**Hand-over after the visit to the university robotics lab**

The lab enters a league for self-driving soccer robots and fields a new team each season: five robots a year. They want an omnidirectional soccer robot, one that drives any way without turning first, finds the ball, keeps it, passes and shoots. Students run it and repair it at the pitch.

What they need:

- 1.6 m/s straight ahead at nominal battery voltage, and 2.5 m/s² without overloading the drives.
- Within 500 x 500 mm on the floor, 600 mm high and 15 kg.
- The ball is size 5, 222 mm across and 430 g. While held, no more than a third of its diameter may lie behind the body's front edge. It must stay with the robot ahead, in turns and in reverse.
- Passes arrive at 3 m/s.
- Strength of kick set by software, from a pass at 2.4 m/s to a shot of at least 4 m/s. Ready again within 3 s.
- It carries the lab's own laptops: 268 x 372 x 25 mm, 2.3 kg. Changed without tools, and without disturbing the cameras. In a side collision the laptop may push with 600 N.
- It sees all round, and has a separate clear view ahead.
- 30 minutes of hard play on one charge.
- One stop button that halts everything without help from software. Any stored energy is harmless within 5 s.
- A damaged wheel changed in the break, within 10 minutes, with hand tools.

It plays indoors on flat hall floor or short carpet, with dust, and gets knocked by other robots. Reckon with a 50 N push at its highest point.

It is a middle-priced product: they will pay for something that lasts a season, not for show.

We have our usual machining, sheet-metal, welding and assembly shops, and regular suppliers for castings, plastics, rubber, printing, springs, plating, electronics and catalogue parts.

---

**What a match does to the robot**

I size for the full 15 kg. Each of four wheels then carries 37 N standing, and 74 N when a shove tips the robot onto two. I allow 200 N per wheel for bumps. Accelerating at 2.5 m/s² takes 15 x 2.5 = 38 N. For a 3 m/s pass I allow 170 N on one ball guide. The laptop's 600 N and the 50 N at the top come from the brief.

**Four wheels, because three are too slow**

The drive is a bought 36 mm planetary gear motor with encoder, 0.6 N m rated. At 22.2 V it turns at 277 rpm, which gives an 80 mm wheel a rim speed of 1.16 m/s. Three wheels at 120 degrees would reach 1.16 / 0.866 = 1.34 m/s and push with 1.73 x 15 = 26 N. Both miss. Four wheels at 45 degrees reach 1.16 x 1.41 = 1.64 m/s and push with 2.83 x 15 = 42 N.

Each wheel has two rows of four barrel rollers, 45 degrees apart. A barrel 33 mm long covers about 48 degrees of the rim, so the next one touches down before it lifts. The rollers are rubber moulded on brass sleeves: 160 a year justify a simple mould. The carrier, with its eight pockets, is sintered nylon. Its pin holes are reamed and its hexagon broached, because printing alone does not hold those fits.

The gearbox shaft takes only 60 N sideways. So a 10 x 19 x 5 bearing sits inside the wheel, 3.5 mm from its middle plane, in an aluminium block doweled to the motor bracket. With the outer row on the floor, the gearbox then feels 37 x 15.5 / 37.5 = 15 N. A 200 N bump there gives it 83 N for a moment, over its 60: before release the block needs a second bearing or the gearbox a stronger shaft, and the bump has to be tested.

**Motors below, ball gear between, laptop on top**

The motors point inward under a 4 mm aluminium base plate. A plate under the motors would lie about 80 mm below the kicker's axis instead of 31 mm, and every kick would bend the kicker's feet that much harder.

Sixteen uprights of 20 mm slotted profile join the base to a 3 mm deck. A folded or welded shell would be stiffer, but students could not open it at one corner. The panels are 3 mm black polycarbonate, because acrylic cracks under a knock and can then cut the students. Base and deck are laser-cut and the panels milled, since at five robots a year no press tool pays. The octagon is 390 mm across its sides and 428 mm across its corners, where the wheels sit.

**Keeping the ball**

The base is cut out round the ball, which seats 50 mm deep against two ball bearings used as rollers. Above it, one driven 72 mm rubber tyre on a sprung arm spins the ball towards the robot. The spring stretches 14.7 mm at 0.76 N/mm, so it pulls 11 N. Through levers of 25 and 75 mm that gives 3.8 N on the ball, and the arm's weight brings it to about 5 N. Slipping at a friction of 0.8 takes 0.8 x 5 x 0.036 = 0.14 N m. With the ball fully seated the arm lies 2.7 degrees higher and presses with about 5.4 N, which takes 0.16 N m: just over the motor's rated 0.15, and under its driver's limit of 0.2, so its heating must be worked out.

Two angled wheels would steer the ball better sideways, but need a second motor, driver and arm. I take one wheel and accept a weaker hold in a sidestep.

**A kick that software can measure out**

Compressed air needs a tank and refilling, and a cocked spring gives one strength. A solenoid's pulse length sets the strength directly. A steel plunger with an acetal rod runs 50 mm through an acetal bobbin.

At full pulse, 230 N x 50 mm is 11.5 J, less 0.9 J for the return spring. If the kick misses the ball, a urethane buffer must absorb that 10.6 J, at 1,460 N. The 4 mm S355 cheek behind it, 56 mm wide, would see 1,460 x 29 / 149 = 284 MPa if it stood alone, against 355. The second cheek shares the load through the bobbin.

A capacitor of 820 µF at 400 V stores 66 J, which a 40 W charger restores in 1.7 s. Even if all 66 J heated the coil's 0.59 kg of copper, one shot would warm it by 0.3 K. A thermal switch guards the bobbin.

**Seeing over the laptop**

A ring of cameras would load the laptop with several streams. One camera looking up at a 100 mm polished steel ball sees all round, and a webcam looks ahead. The ball sits on the upper of two acrylic discs joined by clear tubes, because solid posts would leave blind sectors.

The mast stands on a plate that bridges the laptop on four pillars. Foam pads under the plate press on the lid. A low steel stop holds the laptop on one side and two thumb screws on the other. With the screws out, it slides sideways and the cameras stay where they are.

**Current, stop and wiring**

Four drives at 1 A, the dribbler, the electronics and a charger that never rests draw about 7 A. A 4 Ah, 22.2 V pack lasts 34 minutes at that rate. The laptop uses its own battery.

The stop button has two contacts. One drops the main relay; the other brakes all motor bridges and blocks the kick in hardware. Two kilohms then drain the capacitor: 2,000 x 820 µF x ln(400/60) = 3.1 s to 60 V. A screwed cover encloses the 400 V boards.

Motor leads hang under the base and rise through two grommets. The dribbler's lead arches forward, so the arm can swing without pulling it.

**Building it and getting back in**

Bearing and hub are pressed into their block before the motor is fitted, so no press force reaches the gearbox. Drive units, kicker, battery tray and boards go on the open base. Uprights and front panel follow, then the kicker's rod from the front, then the deck with the dribbler already hanging from it, then battery, the other panels, mast and laptop.

A wheel comes off after two screws of its corner panel and one in its middle. The battery slides out behind the rear panel's four screws; day to day it charges through a socket there.

**Check against the brief**

- Speed: not shown. On paper it is 1.64 m/s at 22.2 V, with only 2.5 % to spare, which motor tolerance or squeezed rollers can use up. It falls as the pack empties. If the measured speed is short, faster motors are needed.
- Acceleration: not shown. 42 / 15 = 2.8 m/s² before rolling losses and the motors' own inertia, which must be worked out: beyond 42.4 - 37.5 = 4.9 N they call for stronger motors.
- Size: met, about 440 x 403 x 540 mm over wiring and screw heads.
- Mass: met by estimate, 12 kg; a cautious sum of the pieces gives 13.5 kg. To be weighed.
- Ball depth: met, 50 mm or 23 % behind the body's edge. Measured from the tyre it is 71 mm, still under a third. From the dribbler's wire loop it is 89 mm, which a strict referee could refuse: before release the loop must come back 15 mm, or the lab must ask the league whether it counts.
- Keeping the ball: to be tested. A dusty ball in a hard sidestep is the weak spot.
- Passes at 3 m/s: to be tested. The guide brackets must carry 170 N each; their stress is still to be calculated.
- Soft pass: to be tested. Ball, plunger and spring need about 3.2 J, or 65 N over the stroke, well inside the coil's range.
- Full shot: to be tested, estimated at 4.6 m/s.
- Ready again: met on paper, 1.7 s.
- Laptop: changed by hand, met. At 600 N the stop sees 111 MPa against 235. Each thumb screw is pulled with at most 300 x 16 / 5 = 960 N, about 70 MPa.
- View: all round, but two sectors of about 28 degrees are seen through the tubes. Ahead, the dribbler's lead may show low in the webcam's picture. Both to be tested.
- Push at the top: missed for a steady push. 50 N at 0.54 m is 27 N m, and with the wheels' inner rows on the floor the robot's weight holds only 12 x 9.81 x 0.125 = 15 N m, so about 27 N tips it. To hold, it would have to stand 27 / (12 x 9.81) = 0.23 m out on every side, and in front the ball's depth allows 0.22 m at most. So before release, skids just clear of the floor must widen the stance and the mast must come down too, until the robot withstands a steady 50 N at its top. The skids' reach and fixing, the mast's height and the new way of its leads are still to be worked out; the model has neither the skids nor the lower mast. Whether the skids drag on carpet is to be tested. As to strength, the mast plate sees about 36 MPa. Short knocks, the cemented tubes and the glued mirror are to be tested. The mast's discs and tubes are still acrylic, which can cut the students if it cracks: should a knock crack them in the test, they too must become polycarbonate before release.
- Running time: to be tested. On paper it is 34 minutes, but only with the pack run empty. Lasting 30 takes 3.5 of its 4 Ah; if it cuts out sooner, a larger pack must go in.
- Stop: 3.1 s, met on paper. To be proved with the wheels raised.
- Wheel change: three screws, to be timed.
- A season's life, in dust and on short carpet: not shown. Wear of rollers and sleeves is to be tested, and the kicker cheeks' fatigue worked out.
- Cost: not costed.

Two more open points: polycarbonate panels are less stiff than acrylic ones, so a knock on them is to be tested, and the motor leads hang less than 20 mm above the floor, where they can snag. Clips must hold them higher; the model has none yet.

design.py (build123d, millimetres) builds the pieces and their assembly, and ends with product, the parts list, where each made piece names the folder of its shop programs. Its other words: bodies: what moves as one, the first standing still; joins: how the copies of a body hold; joints: a tree, each at 0 in the pose drawn; stops: copies that meet at the end of a range; rolls: how it runs on the floor; springs: their two ends; cables: drawn only; order: each copy with the way it comes from, and how far; show: about six seconds of the product at work; along: threaded on before the wire is fixed; yearly: how many are made in a year; spec: the ratings, loads, sizes and flows of such a product; drives: what moves each axis; tools: tool points with their payload. Part 1 of 3:

FILE: design.py
"""Omnidirectional soccer robot: octagonal body on four omni wheels, laptop, mirror mast, dribbler and kicker."""
import math

from build123d import *


UP = (Align.CENTER, Align.CENTER, Align.MIN)
DOWN = (Align.CENTER, Align.CENTER, Align.MAX)
FLIP = Rot(180, 0, 0)
ALONG_X = Rot(0, 90, 0)
CLEAR = {3: 3.4, 4: 4.5, 5: 5.5, 6: 6.4, 8: 8.5}  # clearance holes
PITCH = {3: 0.5, 4: 0.7, 5: 0.8, 6: 1, 8: 1.25, 10: 1.5}


def polar(radius, angle):
    return radius * math.cos(math.radians(angle)), radius * math.sin(math.radians(angle))


def turned(angle, out, across):
    """A point of the plan, given outward and across in the direction of angle."""
    return polar(out, angle)[0] - polar(across, angle)[1], polar(out, angle)[1] + polar(across, angle)[0]


def spot(place, x=0, y=0, z=0):
    return [round(v, 3) for v in (place * Pos(x, y, z)).position]


def way(place, x=0, y=0, z=1):
    return [round(v, 5) for v in (place * Pos(x, y, z)).position - place.position]


# ---------------------------------------------------------------- body
HALF = 195
CORNER = 214  # middle to the corner faces
CORNERS = (45, 135, 225, 315)
BASE_Z, BASE_T, DECK_T = 67, 4, 3
EDGE_BREAK = 0.3  # chamfer on both faces of base and deck, round outline, windows and cable holes; the edges are drawn square
PROFILE, UPRIGHT_H = 20, 135  # 20 x 20 profile with slot 6 and a core for M5
SLOT_W, LIP, SLOT_ROOM, SLOT_DEEP, SLOT_FLOOR, CORE_D, UPRIGHT_TAP, PROFILE_R = 6.2, 1.6, 11, 6.1, 5.2, 4.2, 14, 1.5
BASE_TOP = BASE_Z + BASE_T
DECK_Z = BASE_TOP + UPRIGHT_H
DECK_TOP = DECK_Z + DECK_T
PANEL_T, PANEL_H, PANEL_Z = 3, 135, 70
SIDE_W, SIDE_SPAN, SIDE_SLOT, SIDE_ROWS = 192, 128, (13, 6.5), (22.5, 112.5)
REAR_SPAN = 164  # battery and shelf slide out between the rear uprights
CORNER_W, CORNER_SPAN, CORNER_SLOT, CORNER_ROWS = 136, 104, (16, 5.5), (31, 121)
HAND_SLOT, HAND_SLOT_H = (50, 20), 118
FRONT_X, FRONT_W = 137, 316  # the front panel stands back behind the ball
FRONT_WHEEL_CUT, FRONT_ARM_CUT = (70, 15), (56, 30)
LEAD_HOLE, LEAD_AT, STOP_LEAD_AT = 12, (-92, 72), (92, 72)  # the leads of dribbler and stop button enter the front panel
STOP_HOLE, STOP_AT = 16.2, (156, 84)  # stop button on the deck
STOP_D, STOP_NECK, STOP_COLLAR, STOP_COLLAR_H, STOP_NUT_Z, STOP_NUT_H, STOP_HEAD, STOP_HEAD_H, STOP_RISE, STOP_TRAVEL = 16, 9.5, 20, 5, 2, 4, 30, 14, 27, 4
STOP_STEM_R, STOP_DEEP, STOP_BLOCK, STOP_TAB, STOP_TAB_SPAN = 0.41 * STOP_D, 28, (8.8, 17.8), (2.8, 0.5, 6), 13.3
TIE_BUNDLE, TIE_W, TIE_T, TIE_HEAD, TIE_BACK = 3.4, 2.5, 1, (4.5, 4, 4.5), 4.75  # drawn 0.2 into the dribbler's lead, which it relieves against the grommet
SWITCH_HOLE, SWITCH_AT, SWITCH_SEAT, SWITCH_WALL = 23, (-28, 100), 28, 2  # main switch, in a recess as it grips 2.5 at most
JACK_HOLE, JACK_AT = 8.2, (0, 85)  # charging socket
JACK_Z = PANEL_Z + JACK_AT[1]
DECK_WINDOW, DECK_WINDOWS = (180, 120, 20), [(-32, -95), (-32, 95)]  # under the laptop
DECK_LEAD_NOTCH, EDGING_T = (10, 16, 18), 1.2  # width, depth and place of the cable notch in the near rear corner
DECK_GROMMET, DECK_GROMMET_HOLE, DECK_GROMMET_BORE = (120, 140), 28, 22  # passes the USB lead's moulded B plug, 16 x 11.5
SLOT_NUT_X, SLOT_NUT_BALL, SLOT_NUT_BALL_X = (-7, 4), 2.5, -5  # the sprung ball keeps a hammer nut at its height
UPRIGHT_FACES = [(a, CORNER, CORNER_SPAN) for a in CORNERS] + [(90, HALF, SIDE_SPAN), (180, HALF, REAR_SPAN), (270, HALF, SIDE_SPAN), (0, FRONT_X, SIDE_SPAN)]
UPRIGHTS = [Rot(0, 0, a) * Pos(out - PROFILE / 2, s * span / 2, BASE_TOP) for a, out, span in UPRIGHT_FACES for s in (-1, 1)]
UPRIGHT_HOLES = [tuple(spot(at)[:2]) for at in UPRIGHTS]


def wall(angle, out):
    """A panel's place: x across it, y up, z outward."""
    return Rot(0, 0, angle) * Plane((out, 0, PANEL_Z), x_dir=(0, 1, 0), z_dir=(1, 0, 0)).location


SIDE_PANELS = [wall(a, HALF) for a in (90, 270)]
CORNER_PANELS = [wall(a, CORNER) for a in CORNERS]
REAR_PANEL, FRONT_PANEL = wall(180, HALF), wall(0, FRONT_X)
SIDE_SCREW_H = [h - (SIDE_SLOT[0] - SIDE_SLOT[1]) / 2 for h in SIDE_ROWS]
CORNER_SCREW_H = CORNER_ROWS[1] - (CORNER_SLOT[0] - CORNER_SLOT[1]) / 2
PANEL_SCREWS = (
    [at * Pos(s * CORNER_SPAN / 2, CORNER_SCREW_H) for at in CORNER_PANELS for s in (-1, 1)]
    + [at * Pos(s * SIDE_SPAN / 2, h) for at in SIDE_PANELS for s, h in zip((1, -1), SIDE_SCREW_H)]
    + [at * Pos(s * span / 2, h) for at, span in ((REAR_PANEL, REAR_SPAN), (FRONT_PANEL, SIDE_SPAN)) for h in SIDE_SCREW_H for s in (-1, 1)]
)

# ---------------------------------------------------------------- wheels
WHEEL_R, WHEEL_OUT, ROW_PITCH, ROLLERS_A_ROW = 40, 189, 24, 4
ROLLER_D, ROLLER_L = 20, 33
ROLLER_OUT = WHEEL_R - ROLLER_D / 2
ROLLER_END_R = math.sqrt(WHEEL_R**2 - (ROLLER_L / 2) ** 2) - ROLLER_OUT
SLEEVE_D, SLEEVE_BORE, SLEEVE_L = 5, 3.2, 34  # brass tube in each roller
PIN_D, PIN_L, PIN_HOLE = 3, 45, 2.95  # pressed into reamed holes, the knurled end last
SPOKE_HEAD_R, SPOKE_HEAD_OUT, CARRIER_WEB, ROLLER_GAP, ROLLER_END_PLAY = 7.5, 31, 2.4, 0.8, 0.4
CARRIER_HALF = ROW_PITCH / 2 + SPOKE_HEAD_R
HUB_BOSS_D, SPOKE_RIB_R, SPOKE_RELIEF, SPOKE_RELIEF_R = 23, 4, 2.5, 28  # the outer spokes are round ribs between a boss and their heads
WASHER_D, WASHER_T, CSK_D = 20, 3, 9
WHEEL_NOTCH_OUT, WHEEL_NOTCH_W = 163, 68  # the wheels' tops pass through the base
MOTOR_FACE = 148
MOTOR_D, GEARBOX_L, CAN_L, ENCODER_L = 36, 33, 57, 14
SHAFT_D, SHAFT_FLAT, SHAFT_CUT, SHAFT_L, PILOT_D, PILOT_H, MOTOR_PCD, MOTOR_TAP = 8, 7, 15, 20, 22, 2.5, 28, 7  # 36 mm gearbox face
MOTOR_PLUG_OFF = 7
BRACKET_T, BRACKET_R, BRACKET_W, BRACKET_FOOT = 3, 6, 40, 40  # the bend is as wide as S355 needs
BRACKET_HOLES = [(x, y) for x in (-14, -32) for y in (-13, 13)]  # M4
DOWEL_D, DOWEL_L, DOWEL_PROUD = 3, 8, 2.8  # two dowels centre the bearing block on the gearbox's seat
PILOT_SEAT, DOWEL_SEAT, DOWEL_HOLE = PILOT_D + 0.04, DOWEL_D - 0.02, DOWEL_D + 0.04  # reamed; the bracket's two are H7 once plated
BEARING_BORE, BEARING_D, BEARING_W, BEARING_RING = 10, 19, 5, 12.9  # 6800, in the wheel's middle: the gearbox shaft takes only 60 N
BLOCK_L, BLOCK_FLANGE, BLOCK_NOSE_D, BLOCK_BORE, BLOCK_ROOM, KEY_HOLE = 37, 16, 22, 17, (19, 11), 5
BLOCK_SEAT = BEARING_D - 0.01  # M7
HUB_GAP, HUB_COLLAR_D, HUB_COLLAR_L, HUB_STEP_D = 1, 18, 9, 12.5
HUB_NOSE_D, HUB_BORE_L, HUB_TAP, SET_SCREW_Z = 9.4, 18, 12, 4.5
WHEEL_HEX, HUB_HEX, HUB_SHORT = 8, 7.94, 0.5  # the carrier's broached hexagon is a slip fit on the hub's
HUB_SHOULDER = BLOCK_L - BEARING_W - HUB_GAP
BLOCK_OUT = MOTOR_FACE + BRACKET_T
CARRIER_SEAT = BLOCK_OUT + BLOCK_L - WHEEL_OUT  # where the carrier meets the bearing
HUB_L = WHEEL_OUT + CARRIER_HALF - HUB_SHORT - BLOCK_OUT - HUB_GAP  # it ends inside the carrier, which the washer clamps on the bearing's inner ring
HUB_SEAT_END = HUB_SHOULDER + BEARING_W - 0.3


def axle(angle, out):
    """A place on a wheel's axis: z outward, x down."""
    return Rot(0, 0, angle) * Pos(out, 0, WHEEL_R) * ALONG_X


def roller_places(wheel):
    return [wheel * Rot(0, 0, 360 / ROLLERS_A_ROW * (k + row / 2)) * Pos(ROLLER_OUT, 0, (row - 0.5) * ROW_PITCH) * Rot(90, 0, 0) for row in (0, 1) for k in range(ROLLERS_A_ROW)]


MOTORS = [axle(a, MOTOR_FACE) for a in CORNERS]
BLOCKS = [axle(a, BLOCK_OUT) for a in CORNERS]
HUBS = [axle(a, BLOCK_OUT + HUB_GAP) for a in CORNERS]
WHEELS = [axle(a, WHEEL_OUT) for a in CORNERS]
ROLLERS = [at for wheel in WHEELS for at in roller_places(wheel)]
BRACKETS = [Rot(0, 0, a) * Pos(BLOCK_OUT, 0, BASE_Z) * FLIP for a in CORNERS]
MOTOR_HOLES = [polar(MOTOR_PCD / 2, a) for a in CORNERS]
DOWEL_HOLES = [polar(MOTOR_PCD / 2, a) for a in (90, 270)]
BRACKET_BOLTS = [tuple(spot(at, x, y)[:2]) for at in BRACKETS for x, y in BRACKET_HOLES]

# ---------------------------------------------------------------- ball and its guides
BALL_R, BALL_SEAT_X, BALL_SEAM = 111, 256, 0.8
RECESS_X, RECESS_R = 255, 107  # the base's cut-out round the seated ball
GUIDE_OUT, GUIDE_ACROSS, GUIDE_REACH, GUIDE_DROP = 180, 55, 24, 21
GUIDE_T, GUIDE_R, GUIDE_W, GUIDE_FOOT, GUIDE_NOSE = 3, 3, 22, 32, 8
GUIDE_HOLES = [(-14, 0), (-25, 0)]
GUIDE_BORE, GUIDE_D, GUIDE_WIDTH, GUIDE_RING, GUIDE_SPACER = 6, 19, 6, 10.2, 1.5  # 626
GUIDE_SIDES = (-1, 1)  # the far guide mirrors the near one
GUIDES = [Rot(0, 0, s * 45) * Pos(GUIDE_OUT, -s * GUIDE_ACROSS, BASE_Z) * FLIP for s in GUIDE_SIDES]
GUIDE_AXLES = [at * Pos(0, s * GUIDE_REACH, GUIDE_DROP) * ALONG_X for at, s in zip(GUIDES, GUIDE_SIDES)]
GUIDE_BOLTS = [tuple(spot(at, x, y)[:2]) for at in GUIDES for x, y in GUIDE_HOLES]

# ---------------------------------------------------------------- dribbler
DRIBBLER_X, DRIBBLER_Z, TYRE_D, TYRE_W = 182, 234, 72, 26
BALL_X = DRIBBLER_X + round(math.sqrt((BALL_R + TYRE_D / 2) ** 2 - (DRIBBLER_Z - BALL_R) ** 2), 1)  # the tyre rests on the ball
RIM_D, RIM_BORE, RIM_FLANGE_D, RIM_FLANGE_T, SPOKES, SPOKE_W = 50, 46, 54, 1.5, 10, 2.2
RIM_HUB_D, RIM_HUB_Z, SPOKE_DEEP = 18, (-8, 1), 5
ADAPTER_AF, ADAPTER_L, ADAPTER_GAP, ADAPTER_BORE_L, ADAPTER_SET_Z = 12, 18, 2, 8, 3.5  # 12 mm wheel hexagon
SMALL_D, SMALL_GEAR_L, SMALL_CAN_L, SMALL_BOARD_W, SMALL_BOARD_REACH, SMALL_BOARD_TURN = 25, 19, 31, 23, 22, -10
SMALL_SHAFT, SMALL_FLAT, SMALL_SHAFT_L, SMALL_PILOT, SMALL_SPAN, SMALL_TAP = 4, 3.5, 12, 7, 17, 4  # 25 mm gearbox face
SMALL_SEAT, SMALL_PILOT_HOLE = SMALL_D + 0.4, SMALL_PILOT + 0.2
ARM_L, ARM_ANGLE, ARM_T, ARM_Y = 75, 40, 5, -16
ARM_RANGE = [-4, 16]  # low enough to press on the smallest size 5 ball
ARM_PAD_R, ARM_EYE_R, ARM_TAIL, ARM_TAIL_R, ARM_SEAT = 15, 11, 27, 6, 2
BUSH_BORE, BUSH_D, BUSH_L, BUSH_PROUD, SHOULDER_L = 6, 10, 10, 0.5, 10.1
BUSH_SEAT, BUSH_LEAD_IN = BUSH_D - 0.02, 0.4
STOP_PIN_D, STOP_PIN_L, STOP_PIN_HOLE, STOP_PIN_OUT, STOP_SLOT_W = 4, 12, 3.98, 14, 4.2
PIVOT_X, PIVOT_Z = DRIBBLER_X - polar(ARM_L, ARM_ANGLE)[0], DRIBBLER_Z - polar(ARM_L, ARM_ANGLE)[1]
PIVOT_BLOCK_X, PIVOT_BLOCK_H, PIVOT_BLOCK_T, PIVOT_BLOCK_SCREWS, PIVOT_BLOCK_TAP = (-70, 10), 40, 12, (-56, -12), 10
PIVOT_BLOCK_TOP = round(DECK_Z - PIVOT_Z, 2)
ANCHOR_AT, ANCHOR_D, ANCHOR_L, ANCHOR_FOOT, ANCHOR_STUD = (-57, 3), 3, 13, 2, 5  # spring posts
ARM_SPRING = {"wire": 0.9, "outer": 8, "active_coils": 21, "free_length": 31}  # 11 N, which with the arm's weight presses the tyre on the ball with 5 N
DECK_WHEEL_NOTCH, DECK_ARM_NOTCH = (148, 17), (118, -25, -13)
PIVOT_BLOCK = Pos(PIVOT_X, ARM_Y + BUSH_PROUD, DECK_Z - PIVOT_BLOCK_TOP) * Rot(90, 0, 0)
ARM = PIVOT_BLOCK * Pos(0, 0, BUSH_PROUD) * Rot(0, 0, ARM_ANGLE)
SMALL_MOTOR = ARM * Pos(ARM_L, 0, ARM_T - ARM_SEAT) * FLIP
ADAPTER = ARM * Pos(ARM_L, 0, -ADAPTER_GAP) * FLIP
DRIBBLER = ARM * Pos(ARM_L, 0, ARM_Y)
STOP_PIN_AT = polar(STOP_PIN_OUT, ARM_ANGLE + 180 + sum(ARM_RANGE) / 2)
PIVOT_BOLTS = [tuple(spot(PIVOT_BLOCK, x, 0, -PIVOT_BLOCK_T / 2)[:2]) for x in PIVOT_BLOCK_SCREWS]
ANCHORS = [PIVOT_BLOCK * Pos(*ANCHOR_AT), ARM * Pos(-ARM_TAIL, 0, ARM_T)]
HOOKS = [Vector(spot(ANCHORS[0], z=ANCHOR_L - 4.5)), Vector(spot(ANCHORS[1], z=ANCHOR_FOOT + 4.5))]
HOOK_WAY = (HOOKS[1] - HOOKS[0]).normalized()
ARM_SPRING_L = round((HOOKS[1] - HOOKS[0]).length + ANCHOR_D + ARM_SPRING["wire"], 1)  # its hooks lie round both posts
ARM_SPRING_AT = Plane((HOOKS[0] + HOOKS[1]) / 2 - HOOK_WAY * ARM_SPRING_L / 2, x_dir=HOOK_WAY.cross(Vector(way(ARM))), z_dir=HOOK_WAY).location

# ---------------------------------------------------------------- kicker
KICK_Z, KICK_STROKE, COIL_X, COIL_L = 102, 50, 10, 90
BOBBIN_BORE, BOBBIN_TUBE, BOBBIN_FLANGE_D, BOBBIN_FLANGE_T, SPIGOT_D, SPIGOT_L, WINDING_D = 20, 24, 52, 4, 26, 11, 48
CHEEK_T, CHEEK_R, CHEEK_W, CHEEK_FOOT = 4, 7.5, 56, 28  # the bend is as wide as S355 needs
CHEEK_SEAT, CHEEK_HOLES = SPIGOT_D + 0.25, [(-20, -20), (-20, 20)]
BUFFER_D, BUFFER_BORE, REAR_BUFFER_L, FRONT_BUFFER_L = 38, 25, 40, 30  # stretched over the spigots; 105 and 140 N/mm
MISSED_KICK = 1460  # N: 10.6 J squeeze the rear buffer by 14, and the rebound the front one by 10.4 at most
PLUNGER_D, PLUNGER_L, STUD_D, STUD_L, STUD_RELIEF, PLUNGER_TAP = 19.7, 115, 10, 24, (7.6, 3), 18
KICK_HEAD_D, KICK_HEAD_T, KICK_HEAD_RIM, KICK_ROD_TAP, KICK_HOLE = 36, 10, 5, 27, 42
COLLAR_D, COLLAR_T = 40, 3
KICK_SPRING = {"wire": 1.5, "outer": 24, "active_coils": 8, "free_length": 96}  # 19 long in a missed kick, solid at 16.5 at most
BACKSTOP_GAP, BACKSTOP_W, BACKSTOP_FOOT, BACKSTOP_OVER = 17, 40, 30, 12  # 12.6 behind the plunger's screw: it is met only if buffer or kick rod fail
BACKSTOP_HOLES = [(-20, -11), (-20, 11)]  # M5
CUT_OUT, CUT_OUT_BED = (15, 7, 3.6), 0.5  # thermal switch, bedded on the winding in silicone
TAIL_X = COIL_X - CHEEK_T - REAR_BUFFER_L - KICK_STROKE
KICK_ROD_L = COIL_X + COIL_L + CHEEK_T + FRONT_BUFFER_L - TAIL_X - PLUNGER_L
KICK_SPRING_L = COIL_X - SPIGOT_L - TAIL_X
CHEEKS = [Pos(COIL_X, 0, BASE_TOP), Pos(COIL_X + COIL_L, 0, BASE_TOP) * Rot(0, 0, 180)]
CHEEK_BOLTS = [tuple(spot(at, x, y)[:2]) for at in CHEEKS for x, y in CHEEK_HOLES]
BACKSTOP = Pos(TAIL_X - COLLAR_T - BACKSTOP_GAP - CHEEK_T, 0, BASE_TOP) * Rot(0, 0, 180)
BACKSTOP_BOLTS = [tuple(spot(BACKSTOP, x, y)[:2]) for x, y in BACKSTOP_HOLES]
CUT_OUT_AT = Pos(COIL_X + COIL_L / 2, -WINDING_D / 2, KICK_Z) * Rot(90, 0, 0)


def on_kicker(x):
    return Pos(x, 0, KICK_Z) * ALONG_X


# ---------------------------------------------------------------- battery and boards
BATTERY, BATTERY_EDGE, BATTERY_X = (52, 138, 48), 3, -140
BATTERY_PLUG, BATTERY_SOCKET, BATTERY_POLES, BATTERY_PLUG_Z = (15.5, 16, 8), (13, 7, 6), 7.2, 30  # XT60
CHARGE_FUSE, CHARGE_FUSE_AT = (10, 36), (-158, 25)
TRAY_T, TRAY_R, TRAY_FLOOR, TRAY_L, TRAY_H, TRAY_EAR, TRAY_SPAN, LINER_T = 1.5, 1.5, 53, 130, 20, 22, 160, 2
STRAP_W, STRAP_T, STRAP_Y, STRAP_SLOT = 20, 1.5, (-38, 38), (26, 4)
TRAY_HALF = TRAY_FLOOR / 2 + TRAY_R + TRAY_T
BATTERY_Z = BASE_TOP + TRAY_T + LINER_T
TRAY_BOLTS = [(BATTERY_X, s * TRAY_SPAN / 2) for s in (-1, 1)]
CAPACITOR_D, CAPACITOR_H, CAPACITOR_AT, CAPACITOR_POLES = 35, 80, (94, 50), 12.7
GROMMET_HOLE, GROMMET_BORE, GROMMET_LIP, GROMMETS = 20, 15, 2.5, [(0, -48), (0, 48)]
SHELF, SHELF_X, SHELF_T, SHELF_RISE = (160, 130), -27, 3, 70  # carries all that stands at 400 V but capacitor and coil, which are insulated
SHELF_POSTS = [(x, y) for x in (-80, 28) for y in (-44, 44)]
SHELF_Z = BASE_TOP + SHELF_RISE
SHELF_TOP = SHELF_Z + SHELF_T
BOARD_T, BOARD_RISE, BOARD_HOLE, BOARD_EDGE, PLUG_H = 1.6, 8, 3.2, 4, 1
DRIVER_SIZE, CONTROLLER_SIZE, POWER_SIZE, FIRING_SIZE, CHARGER_SIZE = (46, 36), (104, 62), (136, 66), (100, 100), (60, 44)
DRIVER_PLUGS = {"motor": (0, 13), "control": (0, -13), "power": (-18, 0)}
CONTROLLER_PLUGS = {"rear left": (-31, 25), "rear right": (-10.5, 25), "front right": (10.5, 25), "front left": (31, 25), "dribbler": (46, 9), "kicker": (46, -11),
                    "power": (-46, 11), "heading": (-46, -8), "usb": (-22, -21)}
POWER_PLUGS = {"front left": (-52, 27), "front right": (-41, 27), "rear right": (-19, 27), "rear left": (-8, 27), "kicker": (22, 27), "dribbler": (-24, -27),
               "controller": (62, 14), "stop": (62, -6), "battery": (50, -25)}
FIRING_PLUGS = {"control": (-44, -28), "cut-out": (-32, -44), "supply": (-43, 10), "charger in": (-44, -6), "charger out": (-30, 34), "capacitor": (37, 30), "coil": (37, 8)}
CHARGE_LAMP, TERMINAL_PITCH = (-8, 45), 7.5
CHARGER_PLUGS = {"in": (-24, 0), "out": (24, 0)}
LOW_BOARD, HIGH_BOARD = BASE_TOP + BOARD_RISE, SHELF_TOP + BOARD_RISE
DRIVERS = [Pos(x, y, LOW_BOARD) * Rot(0, 0, 180 * (y > 0)) for x, y in ((30, 83), (-30, 83), (-30, -83), (30, -83))]
DRIBBLER_DRIVER = Pos(88, -50, LOW_BOARD) * Rot(0, 0, 180)
BOARD_Y = 138
CONTROLLER, POWER = Pos(0, -BOARD_Y, LOW_BOARD), Pos(0, BOARD_Y, LOW_BOARD) * Rot(0, 0, 180)
FIRING, CHARGER = Pos(-3, 0, HIGH_BOARD), Pos(-78, 0, HIGH_BOARD) * Rot(0, 0, 90)
BASE_WINDOWS = [(0, -BOARD_Y, 84, 40), (0, BOARD_Y, 112, 44), (BATTERY_X, 0, 36, 110)]  # under boards and tray
COVER, COVER_WALL, COVER_R, COVER_EAR = (155, 107, 43.5), 1.5, 4, 10  # over firing board and charger
COVER_SLOT, COVER_SLOT_H, COVER_VENT, SIGHT_HOLE = 6.5, 39, (40, 2.5), 8  # no opening lets a finger in
COVER_POSTS = [(x, y) for x in (-90, 36) for y in (-59, 59)]


def corner_holes(size):
    return [(i * (size[0] / 2 - BOARD_EDGE), j * (size[1] / 2 - BOARD_EDGE)) for i in (-1, 1) for j in (-1, 1)]


def board_posts(boards):
    return [tuple(spot(at, x, y)[:2]) for at, size in boards for x, y in corner_holes(size)]


LOW_POSTS = board_posts([(at, DRIVER_SIZE) for at in (*DRIVERS, DRIBBLER_DRIVER)] + [(CONTROLLER, CONTROLLER_SIZE), (POWER, POWER_SIZE)])
HIGH_POSTS = board_posts([(FIRING, FIRING_SIZE), (CHARGER, CHARGER_SIZE)]) + COVER_POSTS
BOARD_POSTS = [Pos(x, y, BASE_TOP) for x, y in LOW_POSTS] + [Pos(x, y, SHELF_TOP) for x, y in HIGH_POSTS]

# ---------------------------------------------------------------- laptop and mast
LAPTOP, LAPTOP_X, LAPTOP_NEAR, LAPTOP_FEET, LAPTOP_SEAM, CASE_SEAM = (268, 372, 25), -29, -192, 3, 19, 12
LIP_T, LIP_R, LIP_W, LIP_H, LIP_FOOT, LIP_PLAY = 1.5, 1.5, 90, 7, 20, 0.5  # a low stop under the laptop's near ports
LIP_HOLES = [(-13, y) for y in (-35, 0, 35)]  # M3
THUMB_D, THUMB_H, THUMB_L = 10, 16, 12  # two thumb screws in the far uprights stop the laptop; without them it slides out
VGA_AT = (6.5, 11.5)
USB_SHELL, USB_GRIP, USB_Z, USB_FAR = (12, 4.5, 10), (16, 24, 9), 14, (25, 47, 69)  # USB-A, angled upward to stay within the body's outline
PILLAR_H, PILLARS = 30, [(x, y) for x in (-170, 112) for y in (-40, 40)]  # the mast plate bridges the laptop
MAST_PLATE_T, MAST_PLATE_X, MAST_PLATE_Y, MAST_TONGUE = 4, (-178, 120), (-82, 50), (50, -122)
MAST_WINDOWS = [(-122, -26, 66, 56), (-35, 8, 84, 48), (56, -34, 74, 44)]
PAD, PADS = (36, 16), [(x, y) for x in (-140, 70) for y in (-71, 38)]  # 7 thick, drawn squeezed to 5
MAST_PLATE_Z = DECK_TOP + PILLAR_H
MAST_FOOT = MAST_PLATE_Z + MAST_PLATE_T
MAST_X, DISC_D, DISC_T, LOWER_Z, UPPER_Z = -35, 185, 4, 360, 448
POST, POST_AT = (25, 40), (-31, -55)
POST_SCREWS, POST_TAP = [(6, -9), (-6, 9)], 15  # the first stands in a tube's recess, where the key reaches it from above
POST_BOLTS = [(POST_AT[0] + x, POST_AT[1] + y) for x, y in POST_SCREWS]
STAY_D, STAY_OFFSET, STAY_END, STAY_BEND_R, STAY_THREAD, STAY_PROUD = 5, 16, 19, 10, 14, 4
STAY_TOPS = [(51, 5, 180), (-101, 9, 120)]  # x, y, and the way in which the foot lies
STAY_L = LOWER_Z + DISC_T + STAY_PROUD - MAST_PLATE_Z  # the foot ends flush in the tapped mast plate, clear of the laptop's lid
STAYS = [Pos(x, y, MAST_PLATE_Z) * Rot(0, 0, a) for x, y, a in STAY_TOPS]
STAY_FEET = [tuple(spot(at, STAY_OFFSET)[:2]) for at in STAYS]
TUBE_D, TUBE_WALL, TUBE_OUT, TUBE_RECESS, TUBE_HOLE = 32, 3, 66, 1, 16
TUBE_SEAT = TUBE_D + 0.2
TUBE_L = UPPER_Z - LOWER_Z - DISC_T + 2 * TUBE_RECESS
DISC_TURN, SMALL_HOLE, SMALL_RINGS, SMALL_COUNT, BIG_HOLE, BIG_OUT = 14, 3, (70, 84), 12, 13, 57
TUBES = [polar(TUBE_OUT, DISC_TURN + a) for a in (-90, 90)]
MIRROR_R, MIRROR_T, MIRROR_SEAT_R, MIRROR_HOLE, MIRROR_GLUE = 50, 0.8, 33, 60, 0.05
MIRROR_VENT = 3
MIRROR_Z = UPPER_Z + DISC_T + math.sqrt(MIRROR_R**2 - MIRROR_SEAT_R**2)
SEAT_SIDE, SEAT_W = [(11, 0), (12, 30), (12, 46), (-8, 46), (-44, 27), (-39, 20), (-39, 0)], 26
SEAT_SCREWS, SEAT_PILOT, SEAT_LEAD, SEAT_SLIT = [(-28, -8), (-16, 8)], 2.3, 7, 4
EYE_D, EYE_L, EYE_Z = 18, 32, 16  # the upward camera
SENSOR, SENSOR_AT = (22, 18, 8), (-58, -18)  # heading sensor at the end of the lead with the red connector
WEBCAM_AT, WEBCAM_W, WEBCAM_H, WEBCAM_EYE, CLIP_W = (82, -100), 70, 31, 30, 32
TRIPOD_D, TRIPOD_PITCH = 6.35, 1.27  # 1/4-20 UNC camera thread
CONNECTOR = Pos(-99, -50, 384) * Rot(90, 0, 0) * Rot(0, -25, 0)
LOWER_DISC, UPPER_DISC = Pos(MAST_X, 0, LOWER_Z), Pos(MAST_X, 0, UPPER_Z)
SEAT = LOWER_DISC * Pos(0, 0, DISC_T)
LAPTOP_AT = Pos(LAPTOP_X, LAPTOP_NEAR + LAPTOP[1] / 2, DECK_TOP)
LAPTOP_LIP = Pos(0, LAPTOP_NEAR - LIP_PLAY - LIP_T, DECK_TOP) * Rot(0, 0, -90)
LIP_BOLTS = [tuple(spot(LAPTOP_LIP, x, y)[:2]) for x, y in LIP_HOLES]
THUMB_HOLES = [(x, y) for x, y in UPRIGHT_HOLES if y == HALF - PROFILE / 2]
DECK_BOLTS = [place for place in UPRIGHT_HOLES if place not in THUMB_HOLES]
USB_PLUGS = [LAPTOP_AT * Pos(x, LAPTOP[1] / 2, USB_Z) * Rot(90, 0, 0) for x in USB_FAR]


# ================================================================ body
def octagon():
    with BuildSketch() as plan:
        Rectangle(2 * HALF, 2 * HALF)
        Rectangle(2 * CORNER, 2 * CORNER, rotation=45, mode=Mode.INTERSECT)
    return plan.sketch


def make_base_plate():
    with BuildPart() as plate:
        with BuildSketch() as plan:
            add(octagon())
            with Locations((RECESS_X, 0)):
                Circle(RECESS_R, mode=Mode.SUBTRACT)
            with PolarLocations(CORNER, len(CORNERS), CORNERS[0]):
                Rectangle(2 * (CORNER - WHEEL_NOTCH_OUT), WHEEL_NOTCH_W, mode=Mode.SUBTRACT)
            fillet(plan.vertices(), 3)
            for places, d in ((UPRIGHT_HOLES + BACKSTOP_BOLTS, CLEAR[5]), (BRACKET_BOLTS + GUIDE_BOLTS + CHEEK_BOLTS, CLEAR[4]), ([CAPACITOR_AT], CLEAR[8]),
                              (GROMMETS, GROMMET_HOLE), (SHELF_POSTS + TRAY_BOLTS, 4), (LOW_POSTS, 3)):
                with Locations(*places):
                    Circle(d / 2, mode=Mode.SUBTRACT)
            with Locations(*[(BATTERY_X + s * (TRAY_HALF + STRAP_SLOT[1] / 2), y) for s in (-1, 1) for y in STRAP_Y]):
                SlotOverall(*STRAP_SLOT, rotation=90, mode=Mode.SUBTRACT)
            for x, y, w, h in BASE_WINDOWS:
                with Locations((x, y)):
                    RectangleRounded(w, h, 10, mode=Mode.SUBTRACT)
        extrude(amount=BASE_T)
    return plate.part


def make_deck():
    (wheel_x, wheel_y), (arm_x, near, far) = DECK_WHEEL_NOTCH, DECK_ARM_NOTCH
    wide, deep, across = DECK_LEAD_NOTCH
    with BuildPart() as deck:
        with BuildSketch() as plan:
            add(octagon())
            Polygon((HALF, near), (HALF, wheel_y), (wheel_x, wheel_y), (wheel_x, far), (arm_x, far), (arm_x, near), align=None, mode=Mode.SUBTRACT)
            with Locations(turned(CORNERS[2], CORNER, across)):
                Rectangle(2 * deep, wide, rotation=CORNERS[2], mode=Mode.SUBTRACT)
            fillet(plan.vertices(), 3)
            with Locations(*DECK_WINDOWS):
                RectangleRounded(*DECK_WINDOW, mode=Mode.SUBTRACT)
            for places, d in ((UPRIGHT_HOLES, CLEAR[5]), (PILLARS + PIVOT_BOLTS, CLEAR[4]), (LIP_BOLTS, CLEAR[3]), ([STOP_AT], STOP_HOLE), ([DECK_GROMMET], DECK_GROMMET_HOLE)):
                with Locations(*places):
                    Circle(d / 2, mode=Mode.SUBTRACT)
        extrude(amount=DECK_T)
    return deck.part


def make_notch_edging():
    wide, deep, _ = DECK_LEAD_NOTCH
    with BuildPart() as edging:
        with BuildSketch():
            RectangleRounded(2 * deep, wide, 3)
            RectangleRounded(2 * (deep - EDGING_T), wide - 2 * EDGING_T, 3 - EDGING_T, mode=Mode.SUBTRACT)
            with Locations((-3, 0)):
                Rectangle(2 * deep, 2 * wide, align=(Align.MIN, Align.CENTER), mode=Mode.SUBTRACT)
        extrude(amount=DECK_T)
    return edging.part


def profile_outline():
    """Corners of the slotted profile, before the outer four are rounded."""
    face, floor = PROFILE / 2, PROFILE / 2 - SLOT_DEEP
    half = [(face, SLOT_W / 2), (face - LIP, SLOT_W / 2), (face - LIP, SLOT_ROOM / 2), (floor + (SLOT_ROOM - SLOT_FLOOR) / 2, SLOT_ROOM / 2), (floor, SLOT_FLOOR / 2)]
    side = [(x, -y) for x, y in half] + half[::-1] + [(face, face)]
    return [turned(a, x, y) for a in (0, 90, 180, 270) for x, y in side]


def make_upright():
    with BuildPart() as upright:
        with BuildSketch() as section:
            Polygon(*profile_outline(), align=None)
            fillet(section.vertices().sort_by_distance((0, 0, 0))[-4:], PROFILE_R)
            Circle(CORE_D / 2, mode=Mode.SUBTRACT)
        extrude(amount=UPRIGHT_H)
        with Locations(Pos(0, 0, 0), Pos(0, 0, UPRIGHT_H) * FLIP):
            Cylinder(5 / 2, UPRIGHT_TAP, align=UP, mode=Mode.SUBTRACT)  # M5
    return upright.part


def panel_blank(width, span, slot, rows):
    with BuildSketch() as blank:
        with Locations((0, PANEL_H / 2)):
            RectangleRounded(width, PANEL_H, 1)
        with Locations(*[(s * span / 2, h) for s in (-1, 1) for h in rows]):
            SlotOverall(*slot, rotation=90, mode=Mode.SUBTRACT)
    return blank.sketch


def make_side_panel():
    with BuildPart() as panel:
        with BuildSketch():
            add(panel_blank(SIDE_W, SIDE_SPAN, SIDE_SLOT, SIDE_ROWS))
            with Locations((0, HAND_SLOT_H)):
                SlotOverall(*HAND_SLOT, mode=Mode.SUBTRACT)
        extrude(amount=PANEL_T)
    return panel.part


def make_corner_panel():
    with BuildPart() as panel:
        extrude(panel_blank(CORNER_W, CORNER_SPAN, CORNER_SLOT, CORNER_ROWS), PANEL_T)
    return panel.part


def make_rear_panel():
    with BuildPart() as panel:
        with BuildSketch():
            add(panel_blank(SIDE_W, REAR_SPAN, SIDE_SLOT, SIDE_ROWS))
            for place, d in ((SWITCH_AT, SWITCH_HOLE), (JACK_AT, JACK_HOLE)):
                with Locations(place):
                    Circle(d / 2, mode=Mode.SUBTRACT)
        extrude(amount=PANEL_T)
        with Locations((*SWITCH_AT, SWITCH_WALL)):
            Cylinder(SWITCH_SEAT / 2, PANEL_T, align=UP, mode=Mode.SUBTRACT)
    return panel.part


def make_front_panel():
    low = BASE_TOP - PANEL_Z + 0.5
    with BuildPart() as panel:
        with BuildSketch() as face:
            with Locations((0, (PANEL_H + low) / 2)):
                Rectangle(FRONT_W, PANEL_H - low)
            with Locations((-FRONT_W / 2, 0), (FRONT_W / 2, 0)):
                Rectangle(2 * FRONT_WHEEL_CUT[0], 2 * FRONT_WHEEL_CUT[1], mode=Mode.SUBTRACT)
            with Locations((ARM_Y / 2, PANEL_H)):
                Rectangle(FRONT_ARM_CUT[0], 2 * FRONT_ARM_CUT[1], mode=Mode.SUBTRACT)
            fillet(face.vertices(), 3)
            with Locations(*[(s * SIDE_SPAN / 2, h) for s in (-1, 1) for h in SIDE_ROWS]):
                SlotOverall(*SIDE_SLOT, rotation=90, mode=Mode.SUBTRACT)
            for place, d in (((0, KICK_Z - PANEL_Z), KICK_HOLE), (LEAD_AT, LEAD_HOLE), (STOP_LEAD_AT, LEAD_HOLE)):
                with Locations(place):
                    Circle(d / 2, mode=Mode.SUBTRACT)
        extrude(amount=PANEL_T)
    return panel.part


# ================================================================ drive units
def bent_foot(length, width, t, r):
    """Foot and bend of a sheet angle whose leg rises with its outer face on x = 0."""
    with BuildPart() as foot:
        with BuildSketch(Plane.XZ):
            with Locations((-r - t, r + t)):
                Circle(r + t)
                Circle(r, mode=Mode.SUBTRACT)
                Rectangle(r + t, r + t, align=(Align.MIN, Align.MAX), mode=Mode.INTERSECT)
            with Locations((-length, 0)):
                Rectangle(length - r - t, t, align=(Align.MIN, Align.MIN))
        extrude(amount=width / 2, both=True)
        fillet(foot.edges().filter_by(Axis.Z).group_by(Axis.X)[0], 3)
    return foot.part


def round_leg(width, low, centre):
    with BuildSketch() as leg:
        with Locations((0, (low + centre) / 2)):
            Rectangle(width, centre - low)
        with Locations((0, centre)):
            Circle(width / 2)
        with Locations((0, low)):
            Rectangle(width, width, align=(Align.CENTER, Align.MAX), mode=Mode.SUBTRACT)
    return leg.sketch


def make_motor_bracket():
    with BuildPart() as bracket:
        add(bent_foot(BRACKET_FOOT, BRACKET_W, BRACKET_T, BRACKET_R))
        with BuildSketch(Plane.YZ):
            add(round_leg(BRACKET_W, BRACKET_R + BRACKET_T, BASE_Z - WHEEL_R))
            with Locations((0, BASE_Z - WHEEL_R)):
                Circle(PILOT_SEAT / 2, mode=Mode.SUBTRACT)
                with Locations(*MOTOR_HOLES):
                    Circle(CLEAR[3] / 2, mode=Mode.SUBTRACT)
                with Locations(*[(across, down) for down, across in DOWEL_HOLES]):
                    Circle(DOWEL_HOLE / 2, mode=Mode.SUBTRACT)
        extrude(amount=-BRACKET_T)
        with Locations(*BRACKET_HOLES):
            Cylinder(4 / 2, BRACKET_T, align=UP, mode=Mode.SUBTRACT)  # M4
    return bracket.part


def revolved(points):
    """A turned solid from its half section, as (radius, z)."""
    with BuildPart() as solid:
        with BuildSketch(Plane.XZ):
            Polygon(*points, align=None)
        revolve(axis=Axis.Z)
    return solid.part


def make_bearing_block():
    r, nose, seat, bore, room = MOTOR_D / 2, BLOCK_NOSE_D / 2, BLOCK_SEAT / 2, BLOCK_BORE / 2, BLOCK_ROOM[0] / 2
    outside = [(r, 0), (r, BLOCK_FLANGE - 0.5), (r - 0.5, BLOCK_FLANGE), (nose, BLOCK_FLANGE), (nose, BLOCK_L - 0.4), (nose - 0.4, BLOCK_L)]
    inside = [(seat + 0.3, BLOCK_L), (seat, BLOCK_L - 0.3), (seat, BLOCK_L - BEARING_W), (bore, BLOCK_L - BEARING_W), (bore, BLOCK_ROOM[1]), (room, BLOCK_ROOM[1]), (room, 0.4), (room + 0.4, 0)]
    with BuildPart() as block:
        add(revolved(outside + inside))
        with Locations(*MOTOR_HOLES):
            Cylinder(CLEAR[3] / 2, BLOCK_FLANGE, align=UP, mode=Mode.SUBTRACT)
        with Locations(*DOWEL_HOLES):
            Cylinder(DOWEL_SEAT / 2, BLOCK_FLANGE, align=UP, mode=Mode.SUBTRACT)
        with Locations(Pos(0, 0, HUB_GAP + SET_SCREW_Z) * ALONG_X):
            Cylinder(KEY_HOLE / 2, MOTOR_D, align=UP, mode=Mode.SUBTRACT)  # the key reaches the set screw
    return block.part


def hub_outside():
    return [(HUB_COLLAR_D / 2, 0), (HUB_COLLAR_D / 2, HUB_COLLAR_L), (HUB_STEP_D / 2, HUB_COLLAR_L), (HUB_STEP_D / 2, HUB_SHOULDER), (BEARING_BORE / 2, HUB_SHOULDER),
            (BEARING_BORE / 2, HUB_SEAT_END - 0.5), (HUB_NOSE_D / 2, HUB_SEAT_END), (HUB_NOSE_D / 2, HUB_L - 1), (HUB_NOSE_D / 2 - 1, HUB_L)]


def make_wheel_hub():
    with BuildPart() as hub:
        add(revolved([(0, HUB_BORE_L), (SHAFT_D / 2, HUB_BORE_L), (SHAFT_D / 2, 0.4), (SHAFT_D / 2 + 0.4, 0), *hub_outside(), (2, HUB_L), (2, HUB_L - HUB_TAP), (0, HUB_L - HUB_TAP)]))
        with BuildSketch(Plane.XY.offset(HUB_SEAT_END)):
            Circle(BEARING_BORE / 2)
            RegularPolygon(HUB_HEX / 2, 6, major_radius=False, mode=Mode.SUBTRACT)
        extrude(amount=HUB_L - HUB_SEAT_END, mode=Mode.SUBTRACT)  # the hexagon that drives the carrier
        with Locations(Pos(0, 0, SET_SCREW_Z) * ALONG_X):
            Cylinder(4 / 2, HUB_COLLAR_D, align=UP, mode=Mode.SUBTRACT)  # M4
    return hub.part


def make_wheel_carrier():
    """Two crosses of four spokes, half a pitch apart, whose heads carry the roller pins."""
    with BuildSketch() as pocket:
        with Locations((2 * ROLLER_OUT - ROLLER_GAP, 0)):
            Circle(WHEEL_R)
        Rectangle(2 * (WHEEL_R + 2), SLEEVE_L + 2 * ROLLER_END_PLAY, mode=Mode.INTERSECT)
    with BuildPart() as carrier:
        with Locations((0, 0, -ROW_PITCH / 2), (0, 0, ROW_PITCH / 2)):
            Cylinder(SPOKE_HEAD_OUT + SPOKE_HEAD_R, 2 * SPOKE_HEAD_R)
        fillet(carrier.edges().filter_by(GeomType.CIRCLE), SPOKE_HEAD_R - 2)
        Cylinder(SPOKE_HEAD_OUT, ROW_PITCH)
        with BuildSketch(Plane.XY.offset(CARRIER_HALF)):
            Circle(SPOKE_RELIEF_R)
            Circle(HUB_BOSS_D / 2, mode=Mode.SUBTRACT)
        extrude(amount=-SPOKE_RELIEF, mode=Mode.SUBTRACT)
        with Locations((0, 0, CARRIER_HALF - SPOKE_RIB_R - 0.3)), PolarLocations(SPOKE_HEAD_OUT / 2, ROLLERS_A_ROW):
            Cylinder(SPOKE_RIB_R, SPOKE_HEAD_OUT, rotation=(0, 90, 0))
        for low, turn in ((-CARRIER_WEB / 2 - CARRIER_HALF, 0), (CARRIER_WEB / 2, 180 / ROLLERS_A_ROW)):
            with BuildSketch(Plane.XY.offset(low)):
                with PolarLocations(0, ROLLERS_A_ROW, turn):
                    add(pocket.sketch)
            extrude(amount=CARRIER_HALF, mode=Mode.SUBTRACT)
        with Locations(*roller_places(Location())):
            Cylinder(PIN_HOLE / 2, PIN_L + 9, mode=Mode.SUBTRACT)
        with Locations((0, 0, CARRIER_SEAT + 1.5)):
            Cylinder(BLOCK_NOSE_D / 2 + 1, CARRIER_HALF + 1, align=DOWN, mode=Mode.SUBTRACT)  # room for the bearing block's nose
            Cylinder(HUB_STEP_D / 2, 1.5, align=DOWN)  # meets the bearing's inner ring
        with BuildSketch(Plane.XY.offset(CARRIER_SEAT)):
            RegularPolygon(WHEEL_HEX / 2, 6, major_radius=False)
        extrude(amount=CARRIER_HALF - CARRIER_SEAT, mode=Mode.SUBTRACT)
        with Locations((0, 0, CARRIER_SEAT)):
            Cone(HUB_NOSE_D / 2 + 0.1, HUB_NOSE_D / 2 - 0.9, 1, align=UP, mode=Mode.SUBTRACT)  # lead-in
    return carrier.part


def make_roller():
    """A barrel whose outline is the wheel's circle."""
    half = ROLLER_L / 2
    with BuildPart() as roller:
        with BuildSketch(Plane.XZ) as section:
            with BuildLine():
                Polyline((ROLLER_END_R, half), (SLEEVE_D / 2, half), (SLEEVE_D / 2, -half), (ROLLER_END_R, -half))
                ThreePointArc((ROLLER_END_R, -half), (ROLLER_D / 2, 0), (ROLLER_END_R, half))
            make_face()
            fillet(section.vertices().group_by(Axis.X)[-1], 0.5)
        revolve(axis=Axis.Z)
    return roller.part


def tube(outside, bore, length, align=UP):
    with BuildPart() as piece:
        Cylinder(outside / 2, length, align=align)
        Cylinder(bore / 2, length, align=align, mode=Mode.SUBTRACT)
    return piece.part


def make_roller_sleeve():
    return tube(SLEEVE_D, SLEEVE_BORE, SLEEVE_L, Align.CENTER)


def make_wheel_washer():
    r, hole = WASHER_D / 2, CLEAR[4] / 2
    return revolved([(hole, 0), (r, 0), (r, WASHER_T - 0.5), (r - 0.5, WASHER_T), (CSK_D / 2, WASHER_T), (hole, WASHER_T - CSK_D / 2 + hole)])


def make_drive_gearbox():
    with BuildPart() as box:
        Cylinder(MOTOR_D / 2, GEARBOX_L, align=DOWN)
        chamfer(box.edges().filter_by(GeomType.CIRCLE), 0.4)
        with BuildSketch(Plane.XY.offset(-MOTOR_TAP - 1), Plane.XY.offset(2 - GEARBOX_L)):
            Circle(MOTOR_D / 2)
            Circle(MOTOR_D / 2 - 0.4, mode=Mode.SUBTRACT)
        extrude(amount=0.5, mode=Mode.SUBTRACT)  # joints of front cover, ring gear and motor flange
        Cylinder(PILOT_D / 2, PILOT_H, align=UP)
        with Locations(*MOTOR_HOLES):
            Cylinder(3 / 2, MOTOR_TAP, align=DOWN, mode=Mode.SUBTRACT)
        Cylinder(SHAFT_D / 2 + 0.1, 2 * MOTOR_TAP + 0.4, mode=Mode.SUBTRACT)
    return box.part


def make_drive_motor():
    with BuildPart() as motor:
        with Locations((0, 0, -GEARBOX_L)):
            Cylinder(MOTOR_D / 2 - 0.1, CAN_L, align=DOWN)
        fillet(motor.edges().group_by(Axis.Z)[0], 1)
    return motor.part


def make_drive_encoder():
    with BuildPart() as encoder:
        with Locations((0, 0, -GEARBOX_L - CAN_L)):
            Cylinder(MOTOR_D / 2 - 2, ENCODER_L, align=DOWN)
        fillet(encoder.edges().group_by(Axis.Z)[0], 1.5)
        with Locations((MOTOR_PLUG_OFF, 0, -GEARBOX_L - CAN_L - ENCODER_L)):
            Box(5, 15, 4, align=DOWN)  # six-way plug
    return encoder.part


def flatted_shaft(d, flat, cut, length, inside):
    with BuildPart() as shaft:
        with Locations((0, 0, -inside)):
            Cylinder(d / 2, length + inside, align=UP)
        chamfer(shaft.edges().group_by(Axis.Z)[-1], d / 20)
        with Locations((flat, 0, length)):
            Box(d, d, cut, align=DOWN, mode=Mode.SUBTRACT)
    return shaft.part


def make_drive_shaft():
    return flatted_shaft(SHAFT_D, SHAFT_FLAT, SHAFT_CUT, SHAFT_L, MOTOR_TAP)


# ================================================================ ball guides
def guide_bracket(side):
    low = GUIDE_R + GUIDE_T
    with BuildPart() as bracket:
        add(bent_foot(GUIDE_FOOT, GUIDE_W, GUIDE_T, GUIDE_R))
        with BuildSketch(Plane.YZ) as leg:
            Polygon((-side * GUIDE_W / 2, low), (side * GUIDE_W / 2, low), (side * GUIDE_W / 2, low + 4), (side * GUIDE_REACH, GUIDE_DROP - GUIDE_NOSE),
                    (side * GUIDE_REACH, GUIDE_DROP + GUIDE_NOSE), (-side * GUIDE_W / 2, GUIDE_DROP + GUIDE_NOSE), align=None)
            fillet(leg.vertices().sort_by_distance((-side * GUIDE_W, 2 * GUIDE_DROP, 0))[0], GUIDE_NOSE)
            with Locations((side * GUIDE_REACH, GUIDE_DROP)):
                Circle(GUIDE_NOSE)
                Circle(CLEAR[6] / 2, mode=Mode.SUBTRACT)
        extrude(amount=GUIDE_T, dir=(-1, 0, 0))
        with Locations(*GUIDE_HOLES):
            Cylinder(CLEAR[4] / 2, GUIDE_T, align=UP, mode=Mode.SUBTRACT)
    return bracket.part

def make_left_guide_bracket():
    return guide_bracket(1)


def make_right_guide_bracket():
    with BuildPart() as bracket:
        add(mirror(guide_bracket(1), Plane.XZ, mode=Mode.PRIVATE))
    return bracket.part


# ================================================================ dribbler
def tangent_band(x0, r0, x1, r1):
    """The corners of the band that joins two circles on the x axis."""
    lean = math.degrees(math.acos((r0 - r1) / (x1 - x0)))
    return [(x + polar(r, s * lean)[0], polar(r, s * lean)[1]) for x, r, s in ((x0, r0, -1), (x1, r1, -1), (x1, r1, 1), (x0, r0, 1))]


def arm_outline():
    eyes = [(-ARM_TAIL, ARM_TAIL_R), (0, ARM_EYE_R), (ARM_L, ARM_PAD_R)]
    with BuildSketch() as outline:
        for x, r in eyes:
            with Locations((x, 0)):
                Circle(r)
        Polygon(*tangent_band(*eyes[0], *eyes[1]), align=None)
        Polygon(*tangent_band(*eyes[1], ARM_L, ARM_EYE_R - 3), align=None)
    return outline.sketch


STOP_SLOT_HALF = (ARM_RANGE[1] - ARM_RANGE[0]) / 2 - math.degrees((STOP_SLOT_W - STOP_PIN_D) / 2 / STOP_PIN_OUT)
SMALL_HOLES = [(0, -SMALL_SPAN / 2), (0, SMALL_SPAN / 2)]


def make_dribbler_arm():
    with BuildPart() as arm:
        with BuildSketch():
            add(arm_outline())
            Circle(BUSH_SEAT / 2, mode=Mode.SUBTRACT)
            SlotArc(CenterArc((0, 0), STOP_PIN_OUT, 180 - STOP_SLOT_HALF, 2 * STOP_SLOT_HALF, mode=Mode.PRIVATE), STOP_SLOT_W, mode=Mode.SUBTRACT)
            with Locations((-ARM_TAIL, 0)):
                Circle(3 / 2, mode=Mode.SUBTRACT)  # M3
            with Locations((ARM_L, 0)):
                Circle(SMALL_PILOT_HOLE / 2, mode=Mode.SUBTRACT)
                with Locations(*SMALL_HOLES):
                    Circle(CLEAR[3] / 2, mode=Mode.SUBTRACT)
        extrude(amount=ARM_T)
        with Locations((ARM_L, 0, ARM_T)):
            Cylinder(SMALL_SEAT / 2, ARM_SEAT, align=DOWN, mode=Mode.SUBTRACT)
        with Locations((0, 0, ARM_T)):
            Cone(0, BUSH_D / 2 + BUSH_LEAD_IN, BUSH_D / 2 + BUSH_LEAD_IN, align=DOWN, mode=Mode.SUBTRACT)
    return arm.part


def make_pivot_block():
    x0, x1 = PIVOT_BLOCK_X
    with BuildPart() as block:
        with BuildSketch():
            with Locations(((x0 + x1) / 2, PIVOT_BLOCK_TOP - PIVOT_BLOCK_H / 2)):
                Rectangle(x1 - x0, PIVOT_BLOCK_H)
            for place, d in (((0, 0), 5), (STOP_PIN_AT, STOP_PIN_HOLE), (ANCHOR_AT, 3)):
                with Locations(place):
                    Circle(d / 2, mode=Mode.SUBTRACT)
        extrude(amount=-PIVOT_BLOCK_T)
        with Locations(*[Pos(x, PIVOT_BLOCK_TOP, -PIVOT_BLOCK_T / 2) * Rot(90, 0, 0) for x in PIVOT_BLOCK_SCREWS]):
            Cylinder(4 / 2, PIVOT_BLOCK_TAP, align=UP, mode=Mode.SUBTRACT)  # M4
    return block.part


def make_wheel_adapter():
    with BuildPart() as adapter:
        with BuildSketch():
            RegularPolygon(ADAPTER_AF / 2, 6, major_radius=False)
            Circle(SMALL_SHAFT / 2, mode=Mode.SUBTRACT)  # reamed for the shaft at one end, M4 at the other
        extrude(amount=ADAPTER_L)
        with Locations(Pos(0, 0, ADAPTER_SET_Z) * Rot(-90, 0, 0)):
            Cylinder(3 / 2, ADAPTER_AF, align=UP, mode=Mode.SUBTRACT)  # M3
    return adapter.part


def make_dribbler_rim():
    half, bore, seat, flange = TYRE_W / 2, RIM_BORE / 2, RIM_D / 2, RIM_FLANGE_D / 2
    low, high = RIM_HUB_Z
    floor = -ARM_Y - ADAPTER_GAP - ADAPTER_L
    with BuildPart() as rim:
        add(revolved([(bore, -half), (flange, -half), (flange, RIM_FLANGE_T - half), (seat, RIM_FLANGE_T - half), (seat, half - RIM_FLANGE_T), (flange, half - RIM_FLANGE_T), (flange, half), (bore, half)]))
        with BuildSketch(Plane.XY.offset(low)):
            with PolarLocations((bore + 1) / 2, SPOKES):
                Rectangle(bore + 1, SPOKE_W)
        extrude(amount=SPOKE_DEEP)
        with Locations((0, 0, low)):
            Cylinder(RIM_HUB_D / 2, high - low, align=UP)
        with BuildSketch(Plane.XY.offset(floor)):
            RegularPolygon(ADAPTER_AF / 2 + 0.15, 6, major_radius=False, rotation=30)
        extrude(amount=high - floor, mode=Mode.SUBTRACT)
        with Locations((0, 0, high)):
            Cone(ADAPTER_AF / 2 - 0.2, ADAPTER_AF / 2 + 1.3, 1, align=DOWN, mode=Mode.SUBTRACT)  # lead-in
        Cylinder(CLEAR[4] / 2, TYRE_W, mode=Mode.SUBTRACT)
    return rim.part


def make_dribbler_tyre():
    half, seat, flange = TYRE_W / 2, RIM_D / 2, RIM_FLANGE_D / 2
    with BuildPart() as tyre:
        with BuildSketch(Plane.XZ) as section:
            Polygon((flange, -half), (TYRE_D / 2, -half), (TYRE_D / 2, half), (flange, half), (flange, half - RIM_FLANGE_T), (seat, half - RIM_FLANGE_T),
                    (seat, RIM_FLANGE_T - half), (flange, RIM_FLANGE_T - half), align=None)
            fillet(section.vertices().group_by(Axis.X)[-1], 5)
        revolve(axis=Axis.Z)
    return tyre.part


def make_dribbler_motor():
    with BuildPart() as motor:
        Cylinder(SMALL_D / 2, SMALL_GEAR_L, align=DOWN)
        with Locations((0, 0, -SMALL_GEAR_L)):
            Cylinder(SMALL_D / 2 - 0.3, SMALL_CAN_L, align=DOWN)
        fillet(motor.edges().group_by(Axis.Z)[0], 1)
        Cylinder(SMALL_PILOT / 2, 2.5, align=UP)
        with Locations(*SMALL_HOLES):
            Cylinder(3 / 2, SMALL_TAP, align=DOWN, mode=Mode.SUBTRACT)
        Cylinder(SMALL_SHAFT / 2 + 0.05, 2 * SMALL_TAP + 0.4, mode=Mode.SUBTRACT)
    return motor.part


def make_dribbler_encoder():
    with BuildPart() as encoder:
        Cylinder(5, 3, align=DOWN)  # the motor's rear bearing
        with BuildSketch(Plane.XY.offset(-3)):
            Circle(SMALL_BOARD_W / 2)
            Rectangle(SMALL_BOARD_REACH, SMALL_BOARD_W, align=(Align.MIN, Align.CENTER))
        extrude(amount=-BOARD_T)
        with Locations((0, 0, -3 - BOARD_T)):
            Cylinder(7, 5, align=DOWN)  # magnet wheel
            Cylinder(2, 7, align=DOWN)
            with Locations((SMALL_BOARD_REACH - 3, 0)):
                Box(6, 16, 5, align=DOWN)  # six-way plug
            with Locations((2, -9.5), (9, -4)):
                Box(3, 2.5, 4, align=DOWN)  # Hall sensors
    return encoder.part


def make_dribbler_shaft():
    return flatted_shaft(SMALL_SHAFT, SMALL_FLAT, 8, SMALL_SHAFT_L, SMALL_TAP)


def coil_spring(spring, length):
    return tube(spring["outer"], spring["outer"] - 2 * spring["wire"], length)


def make_arm_spring():
    wire, outer = ARM_SPRING["wire"], ARM_SPRING["outer"]
    hook = (outer - wire) / 2
    with BuildPart() as spring:
        with Locations((0, 0, hook + wire)):
            add(coil_spring(ARM_SPRING, ARM_SPRING_L - 2 * (hook + wire)))
        with BuildSketch(Plane.XZ):
            with Locations((0, hook), (0, ARM_SPRING_L - hook)):
                Circle(outer / 2)
                Circle(outer / 2 - wire, mode=Mode.SUBTRACT)
            Rectangle(outer - wire, ARM_SPRING_L, align=(Align.CENTER, Align.MIN), mode=Mode.INTERSECT)
        extrude(amount=wire / 2, both=True)  # the hooks, drawn out to the middle of their wire
    return spring.part


# ================================================================ kicker
def make_kicker_cheek():
    with BuildPart() as cheek:
        add(bent_foot(CHEEK_FOOT, CHEEK_W, CHEEK_T, CHEEK_R))
        with BuildSketch(Plane.YZ):
            add(round_leg(CHEEK_W, CHEEK_R + CHEEK_T, KICK_Z - BASE_TOP))
            with Locations((0, KICK_Z - BASE_TOP)):
                Circle(CHEEK_SEAT / 2, mode=Mode.SUBTRACT)
        extrude(amount=-CHEEK_T)
        with Locations(*CHEEK_HOLES):
            Cylinder(CLEAR[4] / 2, CHEEK_T, align=UP, mode=Mode.SUBTRACT)
    return cheek.part


def angle_bracket(foot, width, high, t, r, corner, holes, thread):
    """A sheet angle with a plain leg and a tapped foot."""
    with BuildPart() as angle:
        add(bent_foot(foot, width, t, r))
        with BuildSketch(Plane.YZ) as leg:
            with Locations((0, r + t)):
                Rectangle(width, high - r - t, align=(Align.CENTER, Align.MIN))
            fillet(leg.vertices().group_by(Axis.Y)[-1], corner)
        extrude(amount=-t)
        with Locations(*holes):
            Cylinder(thread / 2, t, align=UP, mode=Mode.SUBTRACT)
    return angle.part


def make_kicker_backstop():
    return angle_bracket(BACKSTOP_FOOT, BACKSTOP_W, KICK_Z - BASE_TOP + BACKSTOP_OVER, CHEEK_T, CHEEK_R, 10, BACKSTOP_HOLES, 5)


def make_coil_cut_out():
    with BuildPart() as switch:
        with Locations((0, 0, -CUT_OUT_BED)):
            Box(*CUT_OUT[:2], CUT_OUT[2] + CUT_OUT_BED, align=UP)
        fillet(switch.edges().filter_by(Axis.X).group_by(Axis.Z)[-1], 1)
        with Locations((0, 0, -WINDING_D / 2)):
            Cylinder(WINDING_D / 2, CUT_OUT[0], rotation=(0, 90, 0), mode=Mode.SUBTRACT)
    return switch.part


def make_bobbin():
    spigot, flange = SPIGOT_D / 2, BOBBIN_FLANGE_D / 2
    end = [(BOBBIN_BORE / 2, -SPIGOT_L), (spigot - 0.5, -SPIGOT_L), (spigot, 0.5 - SPIGOT_L), (spigot, 0), (flange, 0), (flange, BOBBIN_FLANGE_T), (BOBBIN_TUBE / 2, BOBBIN_FLANGE_T)]
    return revolved(end + [(r, COIL_L - z) for r, z in reversed(end)])
